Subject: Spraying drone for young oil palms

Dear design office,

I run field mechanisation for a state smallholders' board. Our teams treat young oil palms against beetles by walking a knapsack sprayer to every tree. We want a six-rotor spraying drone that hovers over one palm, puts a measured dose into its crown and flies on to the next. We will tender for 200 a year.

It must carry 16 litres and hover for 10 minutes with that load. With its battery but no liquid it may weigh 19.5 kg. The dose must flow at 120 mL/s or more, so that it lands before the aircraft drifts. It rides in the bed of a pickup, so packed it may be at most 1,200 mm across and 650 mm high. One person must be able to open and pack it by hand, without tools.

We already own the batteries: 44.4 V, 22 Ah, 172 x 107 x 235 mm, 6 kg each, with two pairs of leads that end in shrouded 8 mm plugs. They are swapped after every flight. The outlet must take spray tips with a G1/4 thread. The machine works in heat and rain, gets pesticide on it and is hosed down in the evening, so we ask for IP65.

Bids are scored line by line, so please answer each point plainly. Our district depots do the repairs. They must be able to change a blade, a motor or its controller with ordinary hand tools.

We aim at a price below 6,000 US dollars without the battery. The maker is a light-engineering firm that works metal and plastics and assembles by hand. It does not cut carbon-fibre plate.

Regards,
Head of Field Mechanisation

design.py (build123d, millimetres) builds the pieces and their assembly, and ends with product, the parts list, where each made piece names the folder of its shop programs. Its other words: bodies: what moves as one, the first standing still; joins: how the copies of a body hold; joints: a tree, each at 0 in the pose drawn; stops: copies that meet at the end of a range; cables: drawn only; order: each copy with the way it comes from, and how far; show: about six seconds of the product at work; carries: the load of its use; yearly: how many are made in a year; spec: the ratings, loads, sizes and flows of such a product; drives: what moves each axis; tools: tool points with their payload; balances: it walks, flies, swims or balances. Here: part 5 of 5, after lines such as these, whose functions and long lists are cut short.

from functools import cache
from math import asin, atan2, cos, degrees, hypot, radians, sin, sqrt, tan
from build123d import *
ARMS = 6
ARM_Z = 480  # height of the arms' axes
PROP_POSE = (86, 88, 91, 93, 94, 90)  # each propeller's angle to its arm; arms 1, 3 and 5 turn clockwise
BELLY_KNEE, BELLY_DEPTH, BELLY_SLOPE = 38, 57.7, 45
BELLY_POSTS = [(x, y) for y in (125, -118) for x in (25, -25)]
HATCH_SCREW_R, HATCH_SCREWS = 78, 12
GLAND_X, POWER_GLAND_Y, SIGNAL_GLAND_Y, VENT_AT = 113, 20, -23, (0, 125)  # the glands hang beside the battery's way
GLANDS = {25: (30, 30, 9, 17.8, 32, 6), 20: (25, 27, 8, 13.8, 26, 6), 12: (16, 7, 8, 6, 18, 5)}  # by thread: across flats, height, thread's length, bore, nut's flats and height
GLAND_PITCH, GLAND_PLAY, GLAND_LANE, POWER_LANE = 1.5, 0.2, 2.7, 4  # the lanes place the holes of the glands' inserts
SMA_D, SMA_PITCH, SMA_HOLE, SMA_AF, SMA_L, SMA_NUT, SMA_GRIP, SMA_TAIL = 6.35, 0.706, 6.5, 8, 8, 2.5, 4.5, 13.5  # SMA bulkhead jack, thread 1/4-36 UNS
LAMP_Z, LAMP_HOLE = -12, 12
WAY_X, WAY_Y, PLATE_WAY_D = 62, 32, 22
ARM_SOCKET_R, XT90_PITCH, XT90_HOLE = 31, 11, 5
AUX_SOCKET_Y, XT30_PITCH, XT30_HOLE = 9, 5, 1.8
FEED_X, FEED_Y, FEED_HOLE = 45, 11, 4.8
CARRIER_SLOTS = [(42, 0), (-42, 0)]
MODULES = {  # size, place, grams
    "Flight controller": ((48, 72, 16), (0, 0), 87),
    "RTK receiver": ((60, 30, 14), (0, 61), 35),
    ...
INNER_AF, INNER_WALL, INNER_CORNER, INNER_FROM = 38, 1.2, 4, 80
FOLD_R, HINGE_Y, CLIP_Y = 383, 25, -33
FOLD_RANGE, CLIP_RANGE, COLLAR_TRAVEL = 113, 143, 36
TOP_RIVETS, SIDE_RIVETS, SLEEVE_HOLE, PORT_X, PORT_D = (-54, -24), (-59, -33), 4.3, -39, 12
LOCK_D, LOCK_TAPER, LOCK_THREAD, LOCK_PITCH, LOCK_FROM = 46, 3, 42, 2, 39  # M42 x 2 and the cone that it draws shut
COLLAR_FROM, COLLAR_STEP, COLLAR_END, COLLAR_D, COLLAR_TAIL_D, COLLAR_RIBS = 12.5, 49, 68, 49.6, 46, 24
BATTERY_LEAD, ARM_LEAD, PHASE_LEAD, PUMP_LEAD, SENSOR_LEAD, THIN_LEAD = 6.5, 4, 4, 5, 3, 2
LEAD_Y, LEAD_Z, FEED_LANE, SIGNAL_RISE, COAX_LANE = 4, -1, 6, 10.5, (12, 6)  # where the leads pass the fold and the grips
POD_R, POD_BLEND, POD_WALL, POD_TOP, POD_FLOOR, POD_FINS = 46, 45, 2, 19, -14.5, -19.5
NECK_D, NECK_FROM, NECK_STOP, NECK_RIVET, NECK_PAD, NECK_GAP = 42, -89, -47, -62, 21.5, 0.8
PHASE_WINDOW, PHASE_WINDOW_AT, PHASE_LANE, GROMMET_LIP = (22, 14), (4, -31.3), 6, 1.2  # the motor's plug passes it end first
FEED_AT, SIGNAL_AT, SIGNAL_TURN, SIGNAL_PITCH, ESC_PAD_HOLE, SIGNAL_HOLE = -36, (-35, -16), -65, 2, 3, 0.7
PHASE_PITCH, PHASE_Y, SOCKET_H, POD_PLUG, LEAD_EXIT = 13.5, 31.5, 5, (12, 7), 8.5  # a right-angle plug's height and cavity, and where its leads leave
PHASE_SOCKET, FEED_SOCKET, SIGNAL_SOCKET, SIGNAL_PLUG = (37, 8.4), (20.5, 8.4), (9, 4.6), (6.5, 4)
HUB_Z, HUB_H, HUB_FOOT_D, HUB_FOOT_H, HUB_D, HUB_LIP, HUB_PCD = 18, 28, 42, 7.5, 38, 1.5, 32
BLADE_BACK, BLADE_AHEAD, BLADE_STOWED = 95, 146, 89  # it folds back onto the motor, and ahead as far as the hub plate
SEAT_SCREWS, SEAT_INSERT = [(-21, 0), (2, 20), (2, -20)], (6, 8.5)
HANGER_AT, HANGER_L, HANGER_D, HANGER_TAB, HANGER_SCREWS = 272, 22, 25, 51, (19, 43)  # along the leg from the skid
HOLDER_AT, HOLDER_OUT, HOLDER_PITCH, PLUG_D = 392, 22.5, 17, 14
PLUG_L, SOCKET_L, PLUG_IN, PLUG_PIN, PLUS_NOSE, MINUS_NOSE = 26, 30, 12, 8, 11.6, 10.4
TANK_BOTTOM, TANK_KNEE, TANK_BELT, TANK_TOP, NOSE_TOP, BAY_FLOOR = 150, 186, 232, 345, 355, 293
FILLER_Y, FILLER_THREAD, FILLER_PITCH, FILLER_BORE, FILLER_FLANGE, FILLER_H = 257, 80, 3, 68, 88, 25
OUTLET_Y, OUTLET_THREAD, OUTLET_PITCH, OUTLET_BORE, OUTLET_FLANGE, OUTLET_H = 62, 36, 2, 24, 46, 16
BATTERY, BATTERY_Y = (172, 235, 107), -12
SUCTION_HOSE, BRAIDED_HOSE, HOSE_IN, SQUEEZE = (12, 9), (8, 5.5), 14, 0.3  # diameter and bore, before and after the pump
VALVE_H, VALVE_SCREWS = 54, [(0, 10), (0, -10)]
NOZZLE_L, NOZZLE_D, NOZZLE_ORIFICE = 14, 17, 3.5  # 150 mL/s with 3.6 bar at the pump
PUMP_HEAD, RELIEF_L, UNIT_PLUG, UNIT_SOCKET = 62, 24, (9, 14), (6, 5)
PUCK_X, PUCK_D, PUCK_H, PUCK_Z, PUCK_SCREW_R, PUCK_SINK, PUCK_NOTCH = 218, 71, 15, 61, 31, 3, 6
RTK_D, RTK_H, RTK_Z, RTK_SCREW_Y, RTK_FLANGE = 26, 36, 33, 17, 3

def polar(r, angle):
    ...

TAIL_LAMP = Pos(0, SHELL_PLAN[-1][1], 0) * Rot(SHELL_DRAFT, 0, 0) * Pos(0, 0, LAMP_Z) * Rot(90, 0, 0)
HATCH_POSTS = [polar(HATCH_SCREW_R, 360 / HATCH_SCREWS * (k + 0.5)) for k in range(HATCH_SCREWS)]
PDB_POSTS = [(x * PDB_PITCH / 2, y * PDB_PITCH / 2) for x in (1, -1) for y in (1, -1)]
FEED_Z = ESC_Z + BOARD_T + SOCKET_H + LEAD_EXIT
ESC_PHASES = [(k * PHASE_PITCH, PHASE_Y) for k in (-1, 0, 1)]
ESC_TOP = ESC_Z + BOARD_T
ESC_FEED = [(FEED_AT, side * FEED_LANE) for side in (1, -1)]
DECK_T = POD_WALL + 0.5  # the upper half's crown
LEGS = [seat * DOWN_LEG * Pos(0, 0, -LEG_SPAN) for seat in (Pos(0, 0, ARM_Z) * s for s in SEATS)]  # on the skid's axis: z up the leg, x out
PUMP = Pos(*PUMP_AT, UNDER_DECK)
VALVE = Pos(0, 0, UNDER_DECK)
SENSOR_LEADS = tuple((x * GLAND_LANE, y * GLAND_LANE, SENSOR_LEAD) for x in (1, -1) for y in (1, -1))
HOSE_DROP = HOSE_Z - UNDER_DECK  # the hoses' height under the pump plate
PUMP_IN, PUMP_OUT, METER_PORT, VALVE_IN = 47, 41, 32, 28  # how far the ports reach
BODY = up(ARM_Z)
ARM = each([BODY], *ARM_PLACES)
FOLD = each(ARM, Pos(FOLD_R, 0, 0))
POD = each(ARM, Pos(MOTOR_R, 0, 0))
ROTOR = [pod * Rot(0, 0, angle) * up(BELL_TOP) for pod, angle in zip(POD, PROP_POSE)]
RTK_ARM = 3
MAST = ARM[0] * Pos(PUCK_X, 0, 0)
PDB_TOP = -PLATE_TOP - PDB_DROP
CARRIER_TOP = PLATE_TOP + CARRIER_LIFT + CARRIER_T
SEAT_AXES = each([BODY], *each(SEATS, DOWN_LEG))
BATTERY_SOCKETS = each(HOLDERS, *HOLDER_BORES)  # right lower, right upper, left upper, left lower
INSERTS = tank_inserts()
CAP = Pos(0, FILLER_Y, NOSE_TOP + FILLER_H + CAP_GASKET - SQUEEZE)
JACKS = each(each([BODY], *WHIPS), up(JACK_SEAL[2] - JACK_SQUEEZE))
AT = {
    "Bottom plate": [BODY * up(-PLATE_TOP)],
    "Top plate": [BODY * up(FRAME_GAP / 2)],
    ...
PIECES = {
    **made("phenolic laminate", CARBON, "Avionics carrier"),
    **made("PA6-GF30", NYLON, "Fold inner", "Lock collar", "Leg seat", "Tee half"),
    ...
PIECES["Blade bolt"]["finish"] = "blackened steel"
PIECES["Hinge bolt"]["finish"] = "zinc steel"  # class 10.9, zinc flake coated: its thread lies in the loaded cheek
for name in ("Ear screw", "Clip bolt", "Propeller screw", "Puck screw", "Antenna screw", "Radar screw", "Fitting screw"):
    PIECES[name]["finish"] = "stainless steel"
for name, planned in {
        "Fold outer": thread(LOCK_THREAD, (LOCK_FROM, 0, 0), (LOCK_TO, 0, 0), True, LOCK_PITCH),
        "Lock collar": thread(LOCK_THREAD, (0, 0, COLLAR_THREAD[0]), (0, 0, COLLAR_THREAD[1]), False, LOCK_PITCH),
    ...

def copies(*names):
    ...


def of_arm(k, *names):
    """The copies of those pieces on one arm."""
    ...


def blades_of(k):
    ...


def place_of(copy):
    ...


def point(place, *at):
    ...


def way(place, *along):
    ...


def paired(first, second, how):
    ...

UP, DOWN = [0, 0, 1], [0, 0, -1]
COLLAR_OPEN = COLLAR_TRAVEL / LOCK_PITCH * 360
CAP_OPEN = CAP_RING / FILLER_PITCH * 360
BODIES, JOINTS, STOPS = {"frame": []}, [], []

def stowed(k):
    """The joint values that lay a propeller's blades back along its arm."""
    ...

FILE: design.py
for k in range(ARMS):
    n, ahead, sense = k + 1, (k + 1) % ARMS, 1 if k % 2 else -1
    BODIES[f"arm {n}"] = of_arm(k, "Fold outer", "Socket rivet", "Outer tube", "Cable grip", "Pod upper", "Pod lower", "Ear screw", "Pod screw", "Pod rivet", "Pod lens", "Heat pad", "Controller board",
                                "Controller screw", "Potting", "Phase socket", "Phase plug", "Feed socket", "Feed plug", "Signal socket", "Signal plug", "Phase grommet",
                                "Stator hub", "Hub screw", "Stator", "Bearing outer ring", "Outer spacer", "Bearing spring")
    BODIES[f"collar {n}"] = of_arm(k, "Lock collar", "Collar ring")
    BODIES[f"clip {n}"] = of_arm(k, "Arm clip")
    BODIES[f"rotor {n}"] = of_arm(k, "Rotor cap", "Motor shaft", "Flux ring", "Magnet ring", "Bearing inner ring", "Inner spacer", "Thrust washer", "Thrust screw",
                                  "Propeller hub", "Propeller screw", "Pivot sleeve", "Blade spring", "Blade washer", "Hub plate", "Blade bolt")
    inner, outer, collar, clip = of_arm(k, "Fold inner", "Fold outer", "Lock collar", "Arm clip")
    JOINTS += [
        {"name": f"fold {n}", "type": "hinge", "on": "frame", "moves": f"arm {n}", "at": point(FOLD[k], 0, HINGE_Y, 0), "axis": UP, "range": [0, FOLD_RANGE],
         "after": {f"collar {n}": COLLAR_OPEN, **stowed(k), f"collar {ahead + 1}": COLLAR_OPEN, **stowed(ahead), f"fold {ahead + 1}": 80}},
        {"name": f"collar {n}", "type": "screw", "on": f"arm {n}", "moves": f"collar {n}", "at": point(FOLD[k], COLLAR_FROM, 0, 0), "axis": way(FOLD[k], 1, 0, 0),
         "pitch": LOCK_PITCH, "range": [0, COLLAR_OPEN], "comes_out": True, "holds_by": [collar, inner]},
        {"name": f"clip {n}", "type": "hinge", "on": "frame", "moves": f"clip {n}", "at": point(FOLD[k], 0, CLIP_Y, 0), "axis": UP, "range": [0, CLIP_RANGE], "holds_by": [of_arm(k, "Clip washer")[0], clip]},
        {"name": f"rotor {n}", "type": "hinge", "on": f"arm {n}", "moves": f"rotor {n}", "at": point(POD[k], 0, 0, HUB_Z + HUB_H / 2), "axis": UP}]
    for j, blade in enumerate(blades_of(k)):
        BODIES[f"blade {n}{'ab'[j]}"] = [blade, of_arm(k, "Blade bush")[j]]
        JOINTS.append({"name": f"blade {n}{'ab'[j]}", "type": "hinge", "on": f"rotor {n}", "moves": f"blade {n}{'ab'[j]}", "at": point(place_of(blade), 0, 0, 0), "axis": UP,
                       "range": sorted((-sense * BLADE_BACK, sense * BLADE_AHEAD)), "holds_by": [of_arm(k, "Blade washer")[2 * j], blade]})
        STOPS += [{"joint": f"blade {n}{'ab'[j]}", "at": sense * at, "between": [blade, f"{name}-{n}"]} for at, name in ((-BLADE_BACK, "Rotor cap"), (BLADE_AHEAD, "Hub plate"))]
    STOPS += [{"joint": f"fold {n}", "at": at, "between": [outer, inner]} for at in (0, FOLD_RANGE)]
    STOPS += [{"joint": f"collar {n}", "at": 0, "between": [collar, inner]}]
    STOPS += [{"joint": f"clip {n}", "at": at, "between": [clip, inner]} for at in (0, CLIP_RANGE)]
BODIES.update({"pump shaft": copies("Pump shaft"), "cap": copies("Filler cap", "Cap seal", "Vent valve")})
JOINTS += [{"name": "pump", "type": "hinge", "on": "frame", "moves": "pump shaft", "at": point(PUMP, 75, 0, HOSE_DROP), "axis": [1, 0, 0]},
           {"name": "cap", "type": "screw", "on": "frame", "moves": "cap", "at": point(CAP, 0, 0, 0), "axis": UP, "pitch": FILLER_PITCH, "range": [0, CAP_OPEN], "comes_out": True}]

SEAM_SEALS = ("Nose seal", "Tail seal", "Front side seal", "Rear side seal")
POD_PLUGS = ("Phase plug", "Feed plug", "Signal plug")
ROOT_GRIP = [*copies("Root grip")[:RTK_ARM], "Antenna grip-1", *copies("Root grip")[RTK_ARM:]]
BLADE_COPIES = [blade for k in range(ARMS) for blade in blades_of(k)]
twice = lambda names: [name for name in names for _ in range(2)]
JOINS = [
    *paired(copies("Inner tube"), copies("Fold inner"), "glue"), *paired(copies("Outer tube"), copies("Fold outer"), "glue"),
    *paired(copies("Arm seal"), copies("Inner tube"), "press"), *paired(copies("Cable grip") + ROOT_GRIP, copies("Outer tube", "Inner tube"), "press"),
    *paired(copies("Root clamp"), twice(copies("Inner tube")), "clamp"), *paired(BLADE_COPIES, copies("Blade bush"), "overmould"),
    *paired(copies("Pod lens", "Potting"), 2 * copies("Pod lower"), "glue"), *paired(copies("Phase socket", "Feed socket", "Signal socket"), 3 * copies("Controller board"), "solder"),
    *[[strip, "Lower shell-1", "glue"] for strip in copies(*SEAM_SEALS)],
    ["Hatch gasket-1", "Belly hatch-1", "glue"], *paired(copies("Leg boot"), copies("Leg seat"), "press"), ["Latch bush-1", "Battery cradle-1", "glue"],
    *[[nut, sheet, "press"] for nuts, sheet in ((copies("Root nut"), "Bottom plate-1"), (copies("Radar nut")[:8], "Radar bracket-1"), (copies("Radar nut")[8:], "Pump plate-1"),
                                                (copies("Camera nut"), "Camera bracket-1")) for nut in nuts],
    *paired(copies("Stator", "Outer spacer"), 2 * copies("Stator hub"), "glue"), *paired(copies("Magnet ring"), copies("Flux ring"), "glue"),
    *paired(copies("Rotor cap"), copies("Flux ring"), "glue"), *paired(copies("Motor shaft"), copies("Rotor cap"), "press"),
    *paired(copies("Bearing outer ring")[0::2], copies("Stator hub"), "press"), *paired(copies("Bearing inner ring"), twice(copies("Motor shaft")), "press"),
    *paired(copies("Clinch nut"), twice(copies("Canopy bracket")), "press"), *[[strip, "Battery plate-1", "glue"] for strip in copies("Battery cushion")],
    ["Antenna saddle-1", f"Fold inner-{RTK_ARM + 1}", "glue"], ["Antenna mast-1", "Inner tube-1", "clamp"],
    ["Canopy gasket-1", "Top plate-1", "glue"], ["Status lamp-1", "Lower shell-1", "glue"],
    *[[copy, "Distribution board-1", "solder"] for copy in copies("Arm socket", "Auxiliary socket", "Arm fuse")],
    # Plugs hold by their sprung contacts and the latch pin by its balls; all pull out by hand
    *paired(copies("Arm plug", "Auxiliary plug", *POD_PLUGS, "Plus plug", "Minus plug", "Latch pin"),
            copies("Arm socket", "Auxiliary socket", "Phase socket", "Feed socket", "Signal socket", "Plus socket", "Battery socket", "Latch bush"), "press"),
    *paired(copies("Unit plug"), ["Obstacle radar-1", "Height radar-1", "Obstacle radar-2", *copies("Dosing valve", "Flow meter", "Pump body", "Camera")], "press"),
    # The modules stand on double-sided adhesive pads, which peel off for a change
    ["Flight controller-1", "Damping pad-1", "glue"], *[[copy, "Avionics carrier-1", "glue"] for copy in copies("Damping pad", "RTK receiver", "CAN hub", "Radio")],
    *[[copy, "Bottom plate-1", "glue"] for copy in copies("Power module", "Pump controller")],
    *[[f"Leg seat-{j // len(SEAT_SCREWS) + 1}", insert, "overmould"] for j, insert in enumerate(copies("Seat insert"))],
    *paired(copies("Tee half"), twice(copies("Leg")), "clamp"), *paired(copies("Tee half"), twice(twice(copies("Skid"))), "clamp"),
    *paired(copies("Skid sleeve"), twice(copies("Skid")), "press"), *paired(copies("Skid plug"), twice(copies("Skid")), "press"),
    *paired(copies("Tank bracket"), copies("Leg"), "clamp"), *paired(copies("Plug holder"), copies("Leg")[1::2], "clamp"),
    *paired(copies("Battery socket", "Plus socket"), 2 * copies("Plug holder"), "glue"),
    *paired(copies("Tank boss"), copies("Tank insert"), "overmould"),
    *[[fitting, "Tank-1", "weld"] for fitting in copies("Tank boss", "Filler neck", "Outlet neck")], ["Cap seal-1", "Filler cap-1", "press"],
    *[[strap, held, "tie"] for strap in copies("Battery strap") for held in ("Battery-1", "Battery plate-1")],  # drawn tight and closed by hook and loop
    # Each push-in port grips its hose by a collet and seals it by an O-ring of its own
    *[[f"{line} hose-1", f"{port}-1", "press"] for line, ports in (("Suction", ("Outlet elbow", "Pump body")), ("Pressure", ("Pump body", "Flow meter")), ("Nozzle", ("Flow meter", "Dosing valve"))) for port in ports],
]


def put(what, direction, travel):
    return {"put": what if isinstance(what, list) else [what], "from": direction, "travel": travel}


def start(*what):
    return {"put": list(what)}


def endwise(what, travel=25, sense=1):
    """Screws, nuts, rivets and plugs come in along their own axes."""
    ways = {}
    for copy in what:
        ways.setdefault(tuple(way(place_of(copy), 0, 0, sense)), []).append(copy)
    return [put(group, list(direction), travel) for direction, group in ways.items()]


def group(name, *steps):
    return {"group": name, "steps": list(steps)}


def arm_steps(k):
    """One arm with its motor, built aside."""
    n, mine = k + 1, lambda *names: of_arm(k, *names)
    out, back = way(ARM[k], 1, 0, 0), way(ARM[k], -1, 0, 0)
    top_bearing, low_bearing = zip(mine("Bearing outer ring"), mine("Bearing inner ring"))
    mast = [put("Antenna mast-1", back, 160), *endwise(copies("Mast bolt")), *endwise(copies("Mast nut"))] if k == 0 else []
    return [
        group(f"stator {n}", start(*mine("Stator hub")), put(list(top_bearing), DOWN, 35), put(mine("Inner spacer", "Outer spacer"), DOWN, 30), put(list(low_bearing), DOWN, 15), put(mine("Stator"), UP, 30)),
        group(f"bell {n}", start(*mine("Rotor cap")), put(mine("Motor shaft"), UP, 45), put(mine("Flux ring"), DOWN, 20), put(mine("Magnet ring"), DOWN, 35)),
        # The motor's plug goes down through the window as the stator comes on; the grommet then closes round its leads.
        group(f"motor {n}", start(*mine("Pod upper")), put(mine("Bearing spring"), UP, 10), put(f"@stator {n}", UP, 20), *endwise(mine("Hub screw")),
              *[put(half, DOWN, 10) for half in mine("Phase grommet")], put(f"@bell {n}", UP, 45), put(mine("Thrust washer"), DOWN, 25), *endwise(mine("Thrust screw"), 35)),
        group(f"bridge {n}", start(*mine("Controller board")), *endwise(mine("Phase socket", "Feed socket", "Signal socket"))),
        group(f"controller {n}", start(*mine("Pod lower")), put(mine("Heat pad"), UP, 20), put(f"@bridge {n}", UP, 20), *endwise(mine("Controller screw")),
              put(mine("Pod lens"), UP, 15), {"put": mine("Potting"), "in_place": "poured"}),
        group(f"knuckle {n}", start(*mine("Fold outer")), put(mine("Hinge bush"), UP, 45)),
        group(f"lock {n}", start(*mine("Lock collar")), put(mine("Collar ring"), out, 10)),
        group(f"boom {n}", start(*mine("Inner tube")), put(mine("Fold inner"), out, 80), *endwise(mine("Fold rivet")), *mast, put(mine("Arm seal"), back, 100),
              *endwise(mine("Root clamp"), 30), *endwise(mine("Clamp screw"), 30),
              *endwise(mine("Clip washer"), 6), put(mine("Arm clip"), way(ARM[k], 0, -1, 0), 25), *endwise(mine("Clip bolt"), 50), *endwise(mine("Clip nut")),
              put(f"@knuckle {n}", out, 50), *endwise(mine("Hinge bolt"), 60), *endwise(mine("Hinge nut")), put(mine("Outer tube"), out, 65), *endwise(mine("Socket rivet")), put(f"@lock {n}", out, 390),
              # The harness, with all its plugs on, is drawn through the empty tubes. The grips close round it outside their open ends and are pushed in.
              put(ROOT_GRIP[k], back, 15), put(mine("Cable grip"), out, 20),
              # The motor's leads are long enough to be plugged in with the pod's halves held apart.
              put(f"@controller {n}", DOWN, 30), *endwise(mine(*POD_PLUGS)), put(f"@motor {n}", UP, 30), *endwise(mine("Ear screw")), *endwise(mine("Pod screw")), *endwise(mine("Pod rivet")))]


screws = lambda name, first, last: copies(name)[first:last]
FLOOR_SCREWS = len(BELLY_POSTS + HATCH_POSTS + PDB_POSTS)
ORDER = [
    *[step for k in range(ARMS) for step in arm_steps(k)],
    group("board", start("Distribution board-1"), *endwise(copies("Arm socket", "Auxiliary socket", "Arm fuse"))),
    group("deck", start("Top plate-1"), put(screws("Short standoff", 4, 8), UP, 15), *endwise(screws("Plate screw", FLOOR_SCREWS, None))),
    group("belly", start("Lower shell-1"), *endwise(copies("Battery gland", "Pump gland", "Sensor gland", "Bay vent"), 15), *endwise(copies("Large gland nut", "Small gland nut", "Vent nut"), 12),
          *endwise(copies("Jack seal"), 5), *endwise(copies("Antenna jack"), 18), *endwise(copies("Jack nut"), 14), put(copies(*SEAM_SEALS), UP, 15)),
    group("hatch", start("Belly hatch-1"), put("Hatch gasket-1", UP, 10)),
    *[group(f"seat {j + 1}", start(seat), *endwise(screws("Seat insert", 3 * j, 3 * j + 3), 15), *endwise([f"Leg boot-{j + 1}"], 35, -1)) for j, seat in enumerate(copies("Leg seat"))],
    group("tub", start("@belly"), *[put(f"@seat {j + 1}", way(axis, 0, 0, 1), 90) for j, axis in enumerate(SEAT_AXES)]),
    group("camera bracket", start("Camera bracket-1"), *endwise(copies("Camera nut"), 5)),
    group("cradle", start("Battery cradle-1"), put("Latch bush-1", UP, 12)),
    *[group(f"moulding {j + 1}", start(bush), put(blade, UP, 15)) for j, (blade, bush) in enumerate(zip(BLADE_COPIES, copies("Blade bush")))],
    group("spray gear", start("Pump plate-1"), *endwise(screws("Radar nut", 8, 12), 5), *endwise(["Obstacle radar-2"]), *endwise(screws("Radar screw", 8, 12)),
          put(copies("Pump body", "Pump shaft"), DOWN, 80), put(copies("Flow meter", "Dosing valve"), DOWN, 70), *endwise(copies("Unit screw")),
          *endwise(copies("Relief valve"), 12), put("Nozzle seal-1", DOWN, 12), put("Spot nozzle-1", DOWN, 20)),
    group("radars", start("Radar bracket-1"), *endwise(screws("Radar nut", 0, 8), 5), *endwise(["Obstacle radar-1", "Height radar-1"]), *endwise(screws("Radar screw", 0, 8)),
          put("@camera bracket", DOWN, 20), *endwise(copies("Camera bolt"), 12), *endwise(copies("Camera")), *endwise(copies("Camera screw"), 12)),
    group("outlet", start("Outlet cover-1"), put("Outlet seal-1", UP, 20), put("Strainer-1", UP, 20), put("Outlet elbow-1", DOWN, 20)),
    group("lid", start("Filler cap-1"), put("Cap seal-1", DOWN, 25), put("Vent valve-1", UP, 12)),
    *[group(f"bracket {j + 1}", start(bracket), *endwise(screws("Clinch nut", 2 * j, 2 * j + 2), 3)) for j, bracket in enumerate(copies("Canopy bracket"))],
    group("pack", start("Battery plate-1"), put(copies("Battery cushion"), UP, 20), put("Battery-1", UP, 20), {"put": copies("Battery strap"), "in_place": "wound"}),
    *[group(f"boss {j + 1}", start(insert), *endwise([boss], 15, -1)) for j, (boss, insert) in enumerate(zip(copies("Tank boss"), copies("Tank insert")))],
    group("sprayer", start("Tank-1"), *[put(f"@boss {j + 1}", way(seat, 0, 0, 1), 15) for j, seat in enumerate(INSERTS)], *endwise(copies("Filler neck", "Outlet neck")),
          put("@outlet", DOWN, 45), put("@cradle", UP, 70), *endwise(copies("Rail washer"), 15), *endwise(copies("Rail screw"), 15), put("@spray gear", DOWN, 30), put("@radars", way(INSERTS[-1], 0, 0, 1), 90),
          *endwise(copies("Fitting screw"), 18),
          *[{"put": [hose], "in_place": "threaded"} for hose in copies("Suction hose", "Pressure hose", "Nozzle hose")]),  # bent by hand and pushed into its ports

    start("Bottom plate-1"), *endwise(copies("Root nut"), 5), put(copies("Long standoff") + screws("Short standoff", 0, 4), DOWN, 35), *endwise(screws("Plate screw", 0, FLOOR_SCREWS)),
    put("@board", DOWN, 45), *endwise(copies("Board screw")), put(copies("Power module", "Pump controller"), UP, 25),
    put("@tub", DOWN, 80), *endwise(copies("Seat post"), 12), put(copies("Seat block"), UP, 50),
    # An arm is changed from above: with the canopy and the top plate off, it lifts out with its clamp.
    *[put(f"@boom {k + 1}", UP, 60) for k in range(ARMS)],
    # All the clamps' bolts are driven from above, once the arms lie in place, and before the seats' screws.
    put("@deck", UP, 30), *endwise(copies("Root bolt"), 60), *endwise(copies("Seat screw")), *endwise(copies("Arm plug", "Auxiliary plug"), 70),
    put("@hatch", DOWN, 20), *endwise(copies("Shell screw")), *endwise(copies("Status lamp")),
    *[put(leg, way(place_of(leg), 0, 0, -1), 50) for leg in copies("Leg")], *endwise(copies("Leg bolt"), 38), *endwise(copies("Leg nut"), 12),
    *[put(holder, way(leg, 0, 0, -1), HOLDER_AT + 20) for holder, leg in zip(copies("Plug holder"), LEGS[1::2])],
    *endwise(copies("Holder bolt")), *endwise(copies("Holder nut")), *endwise(copies("Battery socket", "Plus socket"), 35),
    *[put(bracket, way(leg, 0, 0, -1), HANGER_AT + 20) for bracket, leg in zip(copies("Tank bracket"), LEGS)],
    put("@sprayer", DOWN, 360), *endwise(copies("Tank screw")), *endwise(copies("Pinch screw"), 15),
    put(copies("Skid"), DOWN, 30), *endwise(copies("Tee half")[0::2]), *endwise(copies("Tee half")[1::2]), *endwise(copies("Tee screw")),
    *endwise(copies("Skid sleeve"), 220), *endwise(copies("Skid plug")),
    *[put(f"@bracket {j + 1}", way(place, 1, 0, 0), 30) for j, place in enumerate(AT["Canopy bracket"])], *endwise(copies("Bracket screw")),

    put("Avionics carrier-1", UP, 20), *endwise(copies("Carrier screw")), *endwise(copies("Damping pad", "RTK receiver", "CAN hub", "Radio")), *endwise(copies("Flight controller")),
    *endwise(copies("Satellite puck", "Antenna saddle", "Port plug")), *endwise(copies("Puck screw", "RTK antenna")), *endwise(copies("Antenna screw")),
    put("Canopy gasket-1", UP, 40), put("Canopy-1", UP, 80), *endwise(copies("Canopy screw")),
    put(copies("Propeller hub"), UP, 30), *endwise(copies("Propeller screw")), *endwise(copies("Pivot sleeve")), *endwise(copies("Blade spring")), *endwise(copies("Blade washer")[0::2]),
    *[put(f"@moulding {j + 1}", UP, 30) for j in range(len(BLADE_COPIES))], *endwise(copies("Blade washer")[1::2]), *endwise(copies("Hub plate")), *endwise(copies("Blade bolt")),
    *endwise(screws("Unit plug", 0, 4) + ["Unit plug-7"], 10), {"put": ["Unit plug-5"], "path": [[70, 0, 0], [0, -120, 0]]}, {"put": ["Unit plug-6"], "path": [[30, 0, 0], [0, 0, -130]]},
    *endwise(copies("Radio antenna", "Link antenna"), 10), put("@lid", UP, 30), put("@pack", [0, -1, 0], 340), *endwise(copies("Latch pin"), 20), *endwise(copies("Plus plug", "Minus plug")),
]


# Supply: the battery gives 44.4 V, 105 A in a loaded hover and 372 A for the seconds of full thrust, through two pairs of 8 AWG leads and 250 A plugs to the distribution board;
#   pulling the plugs cuts everything, and the handset's stop switch cuts the motors through the flight controller.
#   Each arm's feed has a 100 A fuse on the board; each controller limits its own current, and the pack's protection board cuts a short circuit.
# 44.4 V: six XT90 sockets, 17 A each in a hover, 62 A at full thrust and 80 A at the limit, by 12 AWG pairs through the arms to a 90 A plug on each controller board;
#   each board drives its motor by a 90 A plug and three 12 AWG leads, and finds the rotor from their back voltage against a resistor star.
#   It takes its pulses from the flight controller, and reports current, temperature and speed by the same lead; a stall or 110 C cuts that motor alone.
# 44.4 V: one XT30 socket, 1.5 A, to the power module, and one, 3.5 A, to the pump controller; each has a 7 A fuse on the board.
# 5 V, 3 A from the power module: flight controller, and from it the RTK receiver with its antenna and whip, the puck, the flow meter and the lamp.
# 12 V, 3 A from the power module: the radio with its two whips and, from it, the camera, and the CAN hub with the three radars.
# 12 V, 15 A from the pump controller: the pump, 10 A, through its pressure switch, and the dosing valve, 0.4 A.
RED, BLACK, BEND = "#c8284a rubber", "black rubber", 3.4  # bends in diameters
SLACK_WAVE = 18  # gives each lead 55 mm of slack or more for the fold


def cable(d, finish, corners, body=lambda at: "frame"):
    """A cable laid through those corners, and rounded at each."""
    corners = [Vector(corner) for corner in corners]
    ways = [(b - a).normalized() for a, b in zip(corners, corners[1:])]
    through = [(corners[0], ways[0])]
    for corner, before, after in zip(corners[1:], ways, ways[1:]):
        back = max(BEND * d * tan(radians(before.get_angle(after)) / 2), 2)
        through += [(corner - before * back, before), (corner + after * back, after)]
    return {"d": d, "finish": finish, "through": [[body(at), [round(v, 2) for v in at], [round(v, 4) for v in along]] for at, along in [*through, (corners[-1], ways[-1])]]}


def on(place, *corners):
    return [point(place, *corner) for corner in corners]


def face_of(name, x=0, y=0, z=0):
    """A point on a module's case: 1 or -1 is a side, less is a share of the way there."""
    return tuple(point(AT[name][0], *(share * size / 2 for share, size in zip((x, y, z + 1), MODULES[name][0]))))


def arm_cables(k):
    """Supply pair, signal and phases of one motor. The leads lie in waves in the inner tube, and draw straight as the arm folds."""
    body = lambda at: f"arm {k + 1}" if hypot(at.X, at.Y) > FOLD_R else "frame"
    waves = lambda lane: [(INNER_FROM - 10, lane * FEED_LANE, 0), (INNER_FROM + 12, lane * FEED_LANE, 0), *[(INNER_FROM + 35 + 32 * j, lane * LEAD_Y, SLACK_WAVE * (-1) ** j) for j in range(7)],
                          (FOLD_R - 50, lane * LEAD_Y, LEAD_Z), (FOLD_R - 12, lane * LEAD_Y, LEAD_Z), (FOLD_R + 22, lane * LEAD_Y, LEAD_Z)]
    plug = PDB_TOP + 3.2 * XT90_PITCH
    pair = [cable(ARM_LEAD, colour, on(ARM[k], (ARM_SOCKET_R, side * XT90_PITCH / 2, plug), (ARM_SOCKET_R, side * XT90_PITCH / 2, plug + 25), *waves(side))
                  + on(POD[k], (NECK_FROM, y, FEED_Z), (x - FEED_SOCKET[1] / 2, y, FEED_Z)), body) for colour, side, (x, y) in zip((RED, BLACK), (1, -1), ESC_FEED)]
    out, across = polar(1, 60 * k)
    port = face_of("Flight controller", 1 if out > 0 else -1, 0.75 * across)
    drop = (port[0] * 1.6, port[1])
    signal = cable(THIN_LEAD, BLACK, [port, (*drop, port[2]), (*drop, ARM_Z + 12), *on(ARM[k], *waves(0)),
                                      *on(POD[k], (NECK_FROM, 0, SIGNAL_RISE), (FEED_AT - 3, 0, SIGNAL_RISE), (*SIGNAL_AT, SIGNAL_RISE), (*SIGNAL_AT, ESC_TOP + SOCKET_H + SIGNAL_PLUG[0]))], body)
    back, (middle, y), low = PHASE_Y - PHASE_SOCKET[1] / 2, PHASE_WINDOW_AT, POD_TOP - DECK_T - GROMMET_LIP - BEND * PHASE_LEAD
    phases = [cable(PHASE_LEAD, BLACK, on(POD[k], (x, back, FEED_Z), (x, back - 7, FEED_Z), (lane, -5, low), (lane, y, low), (lane, y, HUB_Z + HUB_FOOT_H - 3)), body)
              for (x, _), lane in zip(ESC_PHASES, (middle - PHASE_LANE, middle, middle + PHASE_LANE))]
    return [*pair, signal, *phases]


def battery_cables(socket, colour, lane):
    """From the battery to a plug, and from that plug's socket by a drip loop and a gland to the board; lane is 1 for plus and -1 for minus."""
    (x, tail, z), front, side = point(socket, 0, 0, SOCKET_L / 2 + PLUG_L), point(socket, 0, 0, -SOCKET_L / 2), 1 if socket.position.X > 0 else -1
    out, loop, flank, y, lie = -98, -152 + 5 * lane, side * 110, POWER_GLAND_Y + POWER_LANE * lane, ARM_Z + PDB_TOP + BATTERY_LEAD / 2
    drip = ARM_Z - BELLY_DEPTH - GLANDS[25][1] - BEND * BATTERY_LEAD
    return [cable(BATTERY_LEAD, colour, [(side * BATTERY[0] / 2, out, z), (flank, out, z), (flank, loop, z), (x, loop, z), (x, tail, z)]),
            cable(BATTERY_LEAD, colour, [front, (x, front[1] + 12, z), (side * (GLAND_X + 28 + 4 * lane), y - 14, drip), (side * GLAND_X, y, drip), (side * GLAND_X, y, lie),
                                         (side * (HATCH_SCREW_R - 3 + 5 * lane), FEED_Y * lane, lie), (side * FEED_X, FEED_Y * lane, lie)])]


def through_belly(side, lane):
    """From inside the frame down through the bottom plate, and out of that hole of a gland to just above the tank."""
    u, v, _ = SENSOR_LEADS[lane]
    way_down, port, level = (side * (WAY_X + u), -WAY_Y - v), (side * (GLAND_X + u), SIGNAL_GLAND_Y - v), ARM_Z + PDB_TOP - 3 + u
    return [(*way_down, ARM_Z - 7), (*way_down, level), (*port, level), (*port, TANK_TOP + 11 + u)]


def down_leg(side, fore, lane):
    """Tied along a leg, on the side toward the tank's middle, as far as the tank's underside."""
    leg = LEGS[(side < 0) * 2 + (fore < 0)]
    return on(leg, *[(5 * lane, -side * fore * 18, along) for along in (360, 140)], (-55, -side * fore * 18, 158))


def through_carrier(side, y, lane):
    """Up through a slot of the carrier, to the modules' height."""
    x = side * (CARRIER_SLOTS[0][0] + 4 * lane)
    return [(x, y, ARM_Z + 16), (x, y, ARM_Z + CARRIER_TOP + 6)]


def to_hub(side, lane):
    """Through the carrier and aft into the CAN hub on the left or the radio on the right."""
    low, high = through_carrier(side, -24, lane)
    return [(high[0], MODULES["Radio"][1][1] + MODULES["Radio"][0][1] / 2, high[2]), high, low]


def to_controller(side, share, lane):
    port = face_of("Flight controller", side, share, 0.4)
    low, _ = through_carrier(side, port[1], lane)
    return [port, (low[0], port[1], port[2]), low]


def from_pump_controller(side, lane):
    x, y, z = face_of("Pump controller", side * 0.6, 1, 0.5)
    return [(x, y, z), (x, -56, z)]


def across_gap(name, x):
    """A short link from the flight controller's end to the module beside it."""
    fore = 1 if MODULES[name][1][1] > 0 else -1
    return cable(SENSOR_LEAD, BLACK, [(x, face_of("Flight controller", 0, fore)[1], ARM_Z + CARRIER_TOP + 7), (x, face_of(name, 0, -fore)[1], ARM_Z + CARRIER_TOP + 7)])


def from_power_module(x):
    at = face_of("Power module", x, -0.6, 1)
    return [at, (*at[:2], ARM_Z + 14), (at[0], 50, ARM_Z + 14)]


def into_plug(number, run=24):
    """Straight into the tail of a unit's plug."""
    return on(AT["Unit plug"][number - 1], (0, 0, UNIT_PLUG[1] + run), (0, 0, UNIT_PLUG[1]))


def from_jack(number, *corners):
    """From a whip's jack under the bottom plate, by those corners, and up through a front way at the last."""
    tail, knee = on(JACKS[number], (0, 0, -SMA_TAIL), (0, 0, -SMA_TAIL - 10))
    return [tail, knee, *[(x, y, knee[2]) for x, y in corners], (*corners[-1], ARM_Z + 8)]


receiver_side = lambda side: [(side * 46, MODULES["RTK receiver"][1][1], ARM_Z + CARRIER_TOP + 6), face_of("RTK receiver", side, 0, -1 / 7)]
AUX_TOP = ARM_Z + PDB_TOP + 3.2 * XT30_PITCH
CABLES = [
    *[lead for k in range(ARMS) for lead in arm_cables(k)],
    *[lead for j, socket in enumerate(BATTERY_SOCKETS) for lead in battery_cables(socket, RED if j % 2 else BLACK, 1 if j % 2 else -1)],
    *[cable(THIN_LEAD, colour, [(x, fore * AUX_SOCKET_Y, AUX_TOP), (x, fore * AUX_SOCKET_Y, AUX_TOP + 8), (x, *face_of(name, 0, -fore)[1:])])
      for name, fore in (("Power module", 1), ("Pump controller", -1)) for colour, x in ((RED, XT30_PITCH / 2), (BLACK, -XT30_PITCH / 2))],
    cable(THIN_LEAD, BLACK, from_power_module(0) + to_controller(1, 0.35, 0)[::-1]),
    cable(THIN_LEAD, BLACK, from_power_module(0.5) + to_hub(1, -2.4)[::-1]),
    cable(THIN_LEAD, BLACK, from_power_module(-0.5) + to_hub(-1, -2.4)[::-1]),
    across_gap("RTK receiver", 0), across_gap("CAN hub", -15), across_gap("Radio", 15),
    cable(THIN_LEAD, BLACK, [*to_controller(1, -0.3, 0), (8, -60, ARM_Z + 14), (8, -112, ARM_Z + 14), (8, -112, face_of("Pump controller", z=1)[2])]),
    cable(THIN_LEAD, BLACK, [*to_controller(-1, -0.3, 0), (0, -60, ARM_Z + 18), (0, -147.1, ARM_Z + 18), (0, -147.1, ARM_Z + LAMP_Z + 0.9), point(BODY * TAIL_LAMP, 0, 0, -8)]),
    cable(THIN_LEAD, BLACK, [*on(FOLD[RTK_ARM], (PORT_X, 0, RTK_Z), (PORT_X, 0, 8), (PORT_X - 30, *COAX_LANE)), *on(ARM[RTK_ARM], (INNER_FROM - 12, *COAX_LANE)),
                             *through_carrier(-1, 30, 1), *receiver_side(-1)]),
    cable(THIN_LEAD, BLACK, [*from_jack(2, (-WAY_X - 2, WAY_Y + 4)), (0, 42, ARM_Z + 12), *through_carrier(1, 30, 1), *receiver_side(1)]),
    cable(THIN_LEAD, BLACK, [*from_jack(0, (GLAND_X + 14, WAY_Y + 4), (WAY_X, WAY_Y)), *to_hub(1, 0.05)[::-1]]),
    cable(THIN_LEAD, BLACK, [*from_jack(1, (-GLAND_X - 14, WAY_Y + 4), (-WAY_X, WAY_Y - 3)), (0, -12, ARM_Z + 8), *to_hub(1, -1.6)[::-1]]),
    cable(SENSOR_LEAD, BLACK, [*to_controller(1, 0.12, 1.5), *through_belly(1, 1), (185, -22, TANK_TOP + 14), (205, -52, ARM_Z - 10),
                               *on(MAST, (0, -52, PUCK_Z + 5), (0, PUCK_NOTCH - PUCK_D / 2, PUCK_Z + 5))]),
    cable(SENSOR_LEAD, BLACK, [*to_hub(1, -0.6), *through_belly(1, 3), *down_leg(1, 1, 0), (130, 180, 135), *into_plug(7)]),
    cable(SENSOR_LEAD, BLACK, [*to_hub(-1, -1.5), *through_belly(-1, 1), (-204, -8, TANK_TOP + 14), (-192, 32, TANK_TOP + 14), *down_leg(-1, 1, 1), (-150, 170, 160), *into_plug(1)]),
    cable(SENSOR_LEAD, BLACK, [*to_hub(-1, -0.7), *through_belly(-1, 3), *down_leg(-1, 1, 0), *into_plug(2)]),
    cable(SENSOR_LEAD, BLACK, [*to_hub(-1, 0.1), *through_belly(-1, 0), *down_leg(-1, -1, 1), (-120, -175, 142), *into_plug(3)]),
    cable(SENSOR_LEAD, BLACK, [*from_pump_controller(-1, 0), *through_belly(-1, 2), *down_leg(-1, -1, 0), *into_plug(4, 41)]),
    cable(SENSOR_LEAD, BLACK, [*to_controller(1, -0.12, 1.5), *through_belly(1, 2), *down_leg(1, -1, 0), *into_plug(5, 49)]),
    cable(PUMP_LEAD, BLACK, [*from_pump_controller(1, 0), *through_belly(1, 0), *down_leg(1, -1, 1), *into_plug(6, 26)]),
]

every = lambda joint, value: {f"{joint} {k + 1}": value(k) for k in range(ARMS)}
spin = lambda turns: every("rotor", lambda k: (1 if k % 2 else -1) * 360 * turns + 90 - PROP_POSE[k])
product = {
    "name": "Spot-spraying hexacopter",
    "yearly": 200,
    "pieces": PIECES,
    "bodies": BODIES,
    "joins": JOINS,
    "joints": JOINTS,
    "stops": STOPS,
    "drives": [*[{"joint": f"rotor {n}", "by": [f"Stator-{n}", f"Magnet ring-{n}"], "rated": 3.5, "peak": 7.6, "speed": 26640, "brake": False} for n in range(1, ARMS + 1)],
               {"joint": "pump", "by": ["Pump body-1", "Pump shaft-1"], "rated": 0.28, "peak": 0.6, "speed": 18000, "brake": False}],
    "tools": [{"on": "Tank-1", "at": [0, 0, TANK_BELT], "payload_kg": 16}],
    "balances": True,
    "cables": CABLES,
    "order": ORDER,
    "show": [{"move": spin(2), "seconds": 1.5},
             {"move": {**spin(8), "pump": 2160}, "seconds": 2, "steady": True},
             {"move": {**spin(9), **every("collar", lambda k: COLLAR_OPEN)}, "seconds": 1},
             {"move": {name: value for k in range(ARMS) for name, value in stowed(k).items() if "blade" in name}, "seconds": 1},
             {"move": every("fold", lambda k: FOLD_RANGE), "seconds": 1.5}],
    "carries": [{"on": ["Tank-1"], "newtons": 157}],
    "spec": {"size": [None, None, 556], "grams": 19500, "volts": 44.4, "watts": 4700, "run_hours": 0.17,
             "ip": 65,  # the bay is shut by seam and arm seals, grips, glands, boots and a gasketed hatch; the controllers are potted, and the units outside are sealed
             "mates": [["Spot nozzle-1", "G1/4"]],
             "loads": [{"on": "Propeller hub-1", "newtons": 150, "way": UP, "at": point(ROTOR[0], 0, 0, 0)}, {"in": "Nozzle hose-1", "bar": 13},
                       {"on": "Tank-1", "newtons": 630, "way": DOWN, "at": [0, 0, TANK_BOTTOM]}],  # liquid, battery and spray gear at 2.6 g
             "flows": [{"of": "water", "bar": 0.03, "in": [0, OUTLET_Y, TANK_BOTTOM - 4], "out": point(PUMP, 0, PUMP_IN - HOSE_IN - 4, HOSE_DROP), "bore": SUCTION_HOSE[1] - 2},
                       {"of": "water", "bar": 8, "in": point(PUMP, HOSE_IN + 4 - PUMP_OUT, 0, HOSE_DROP), "out": point(VALVE, 0, 0, 1 - VALVE_H - NOZZLE_L), "bore": NOZZLE_ORIFICE - 0.5}]},
}
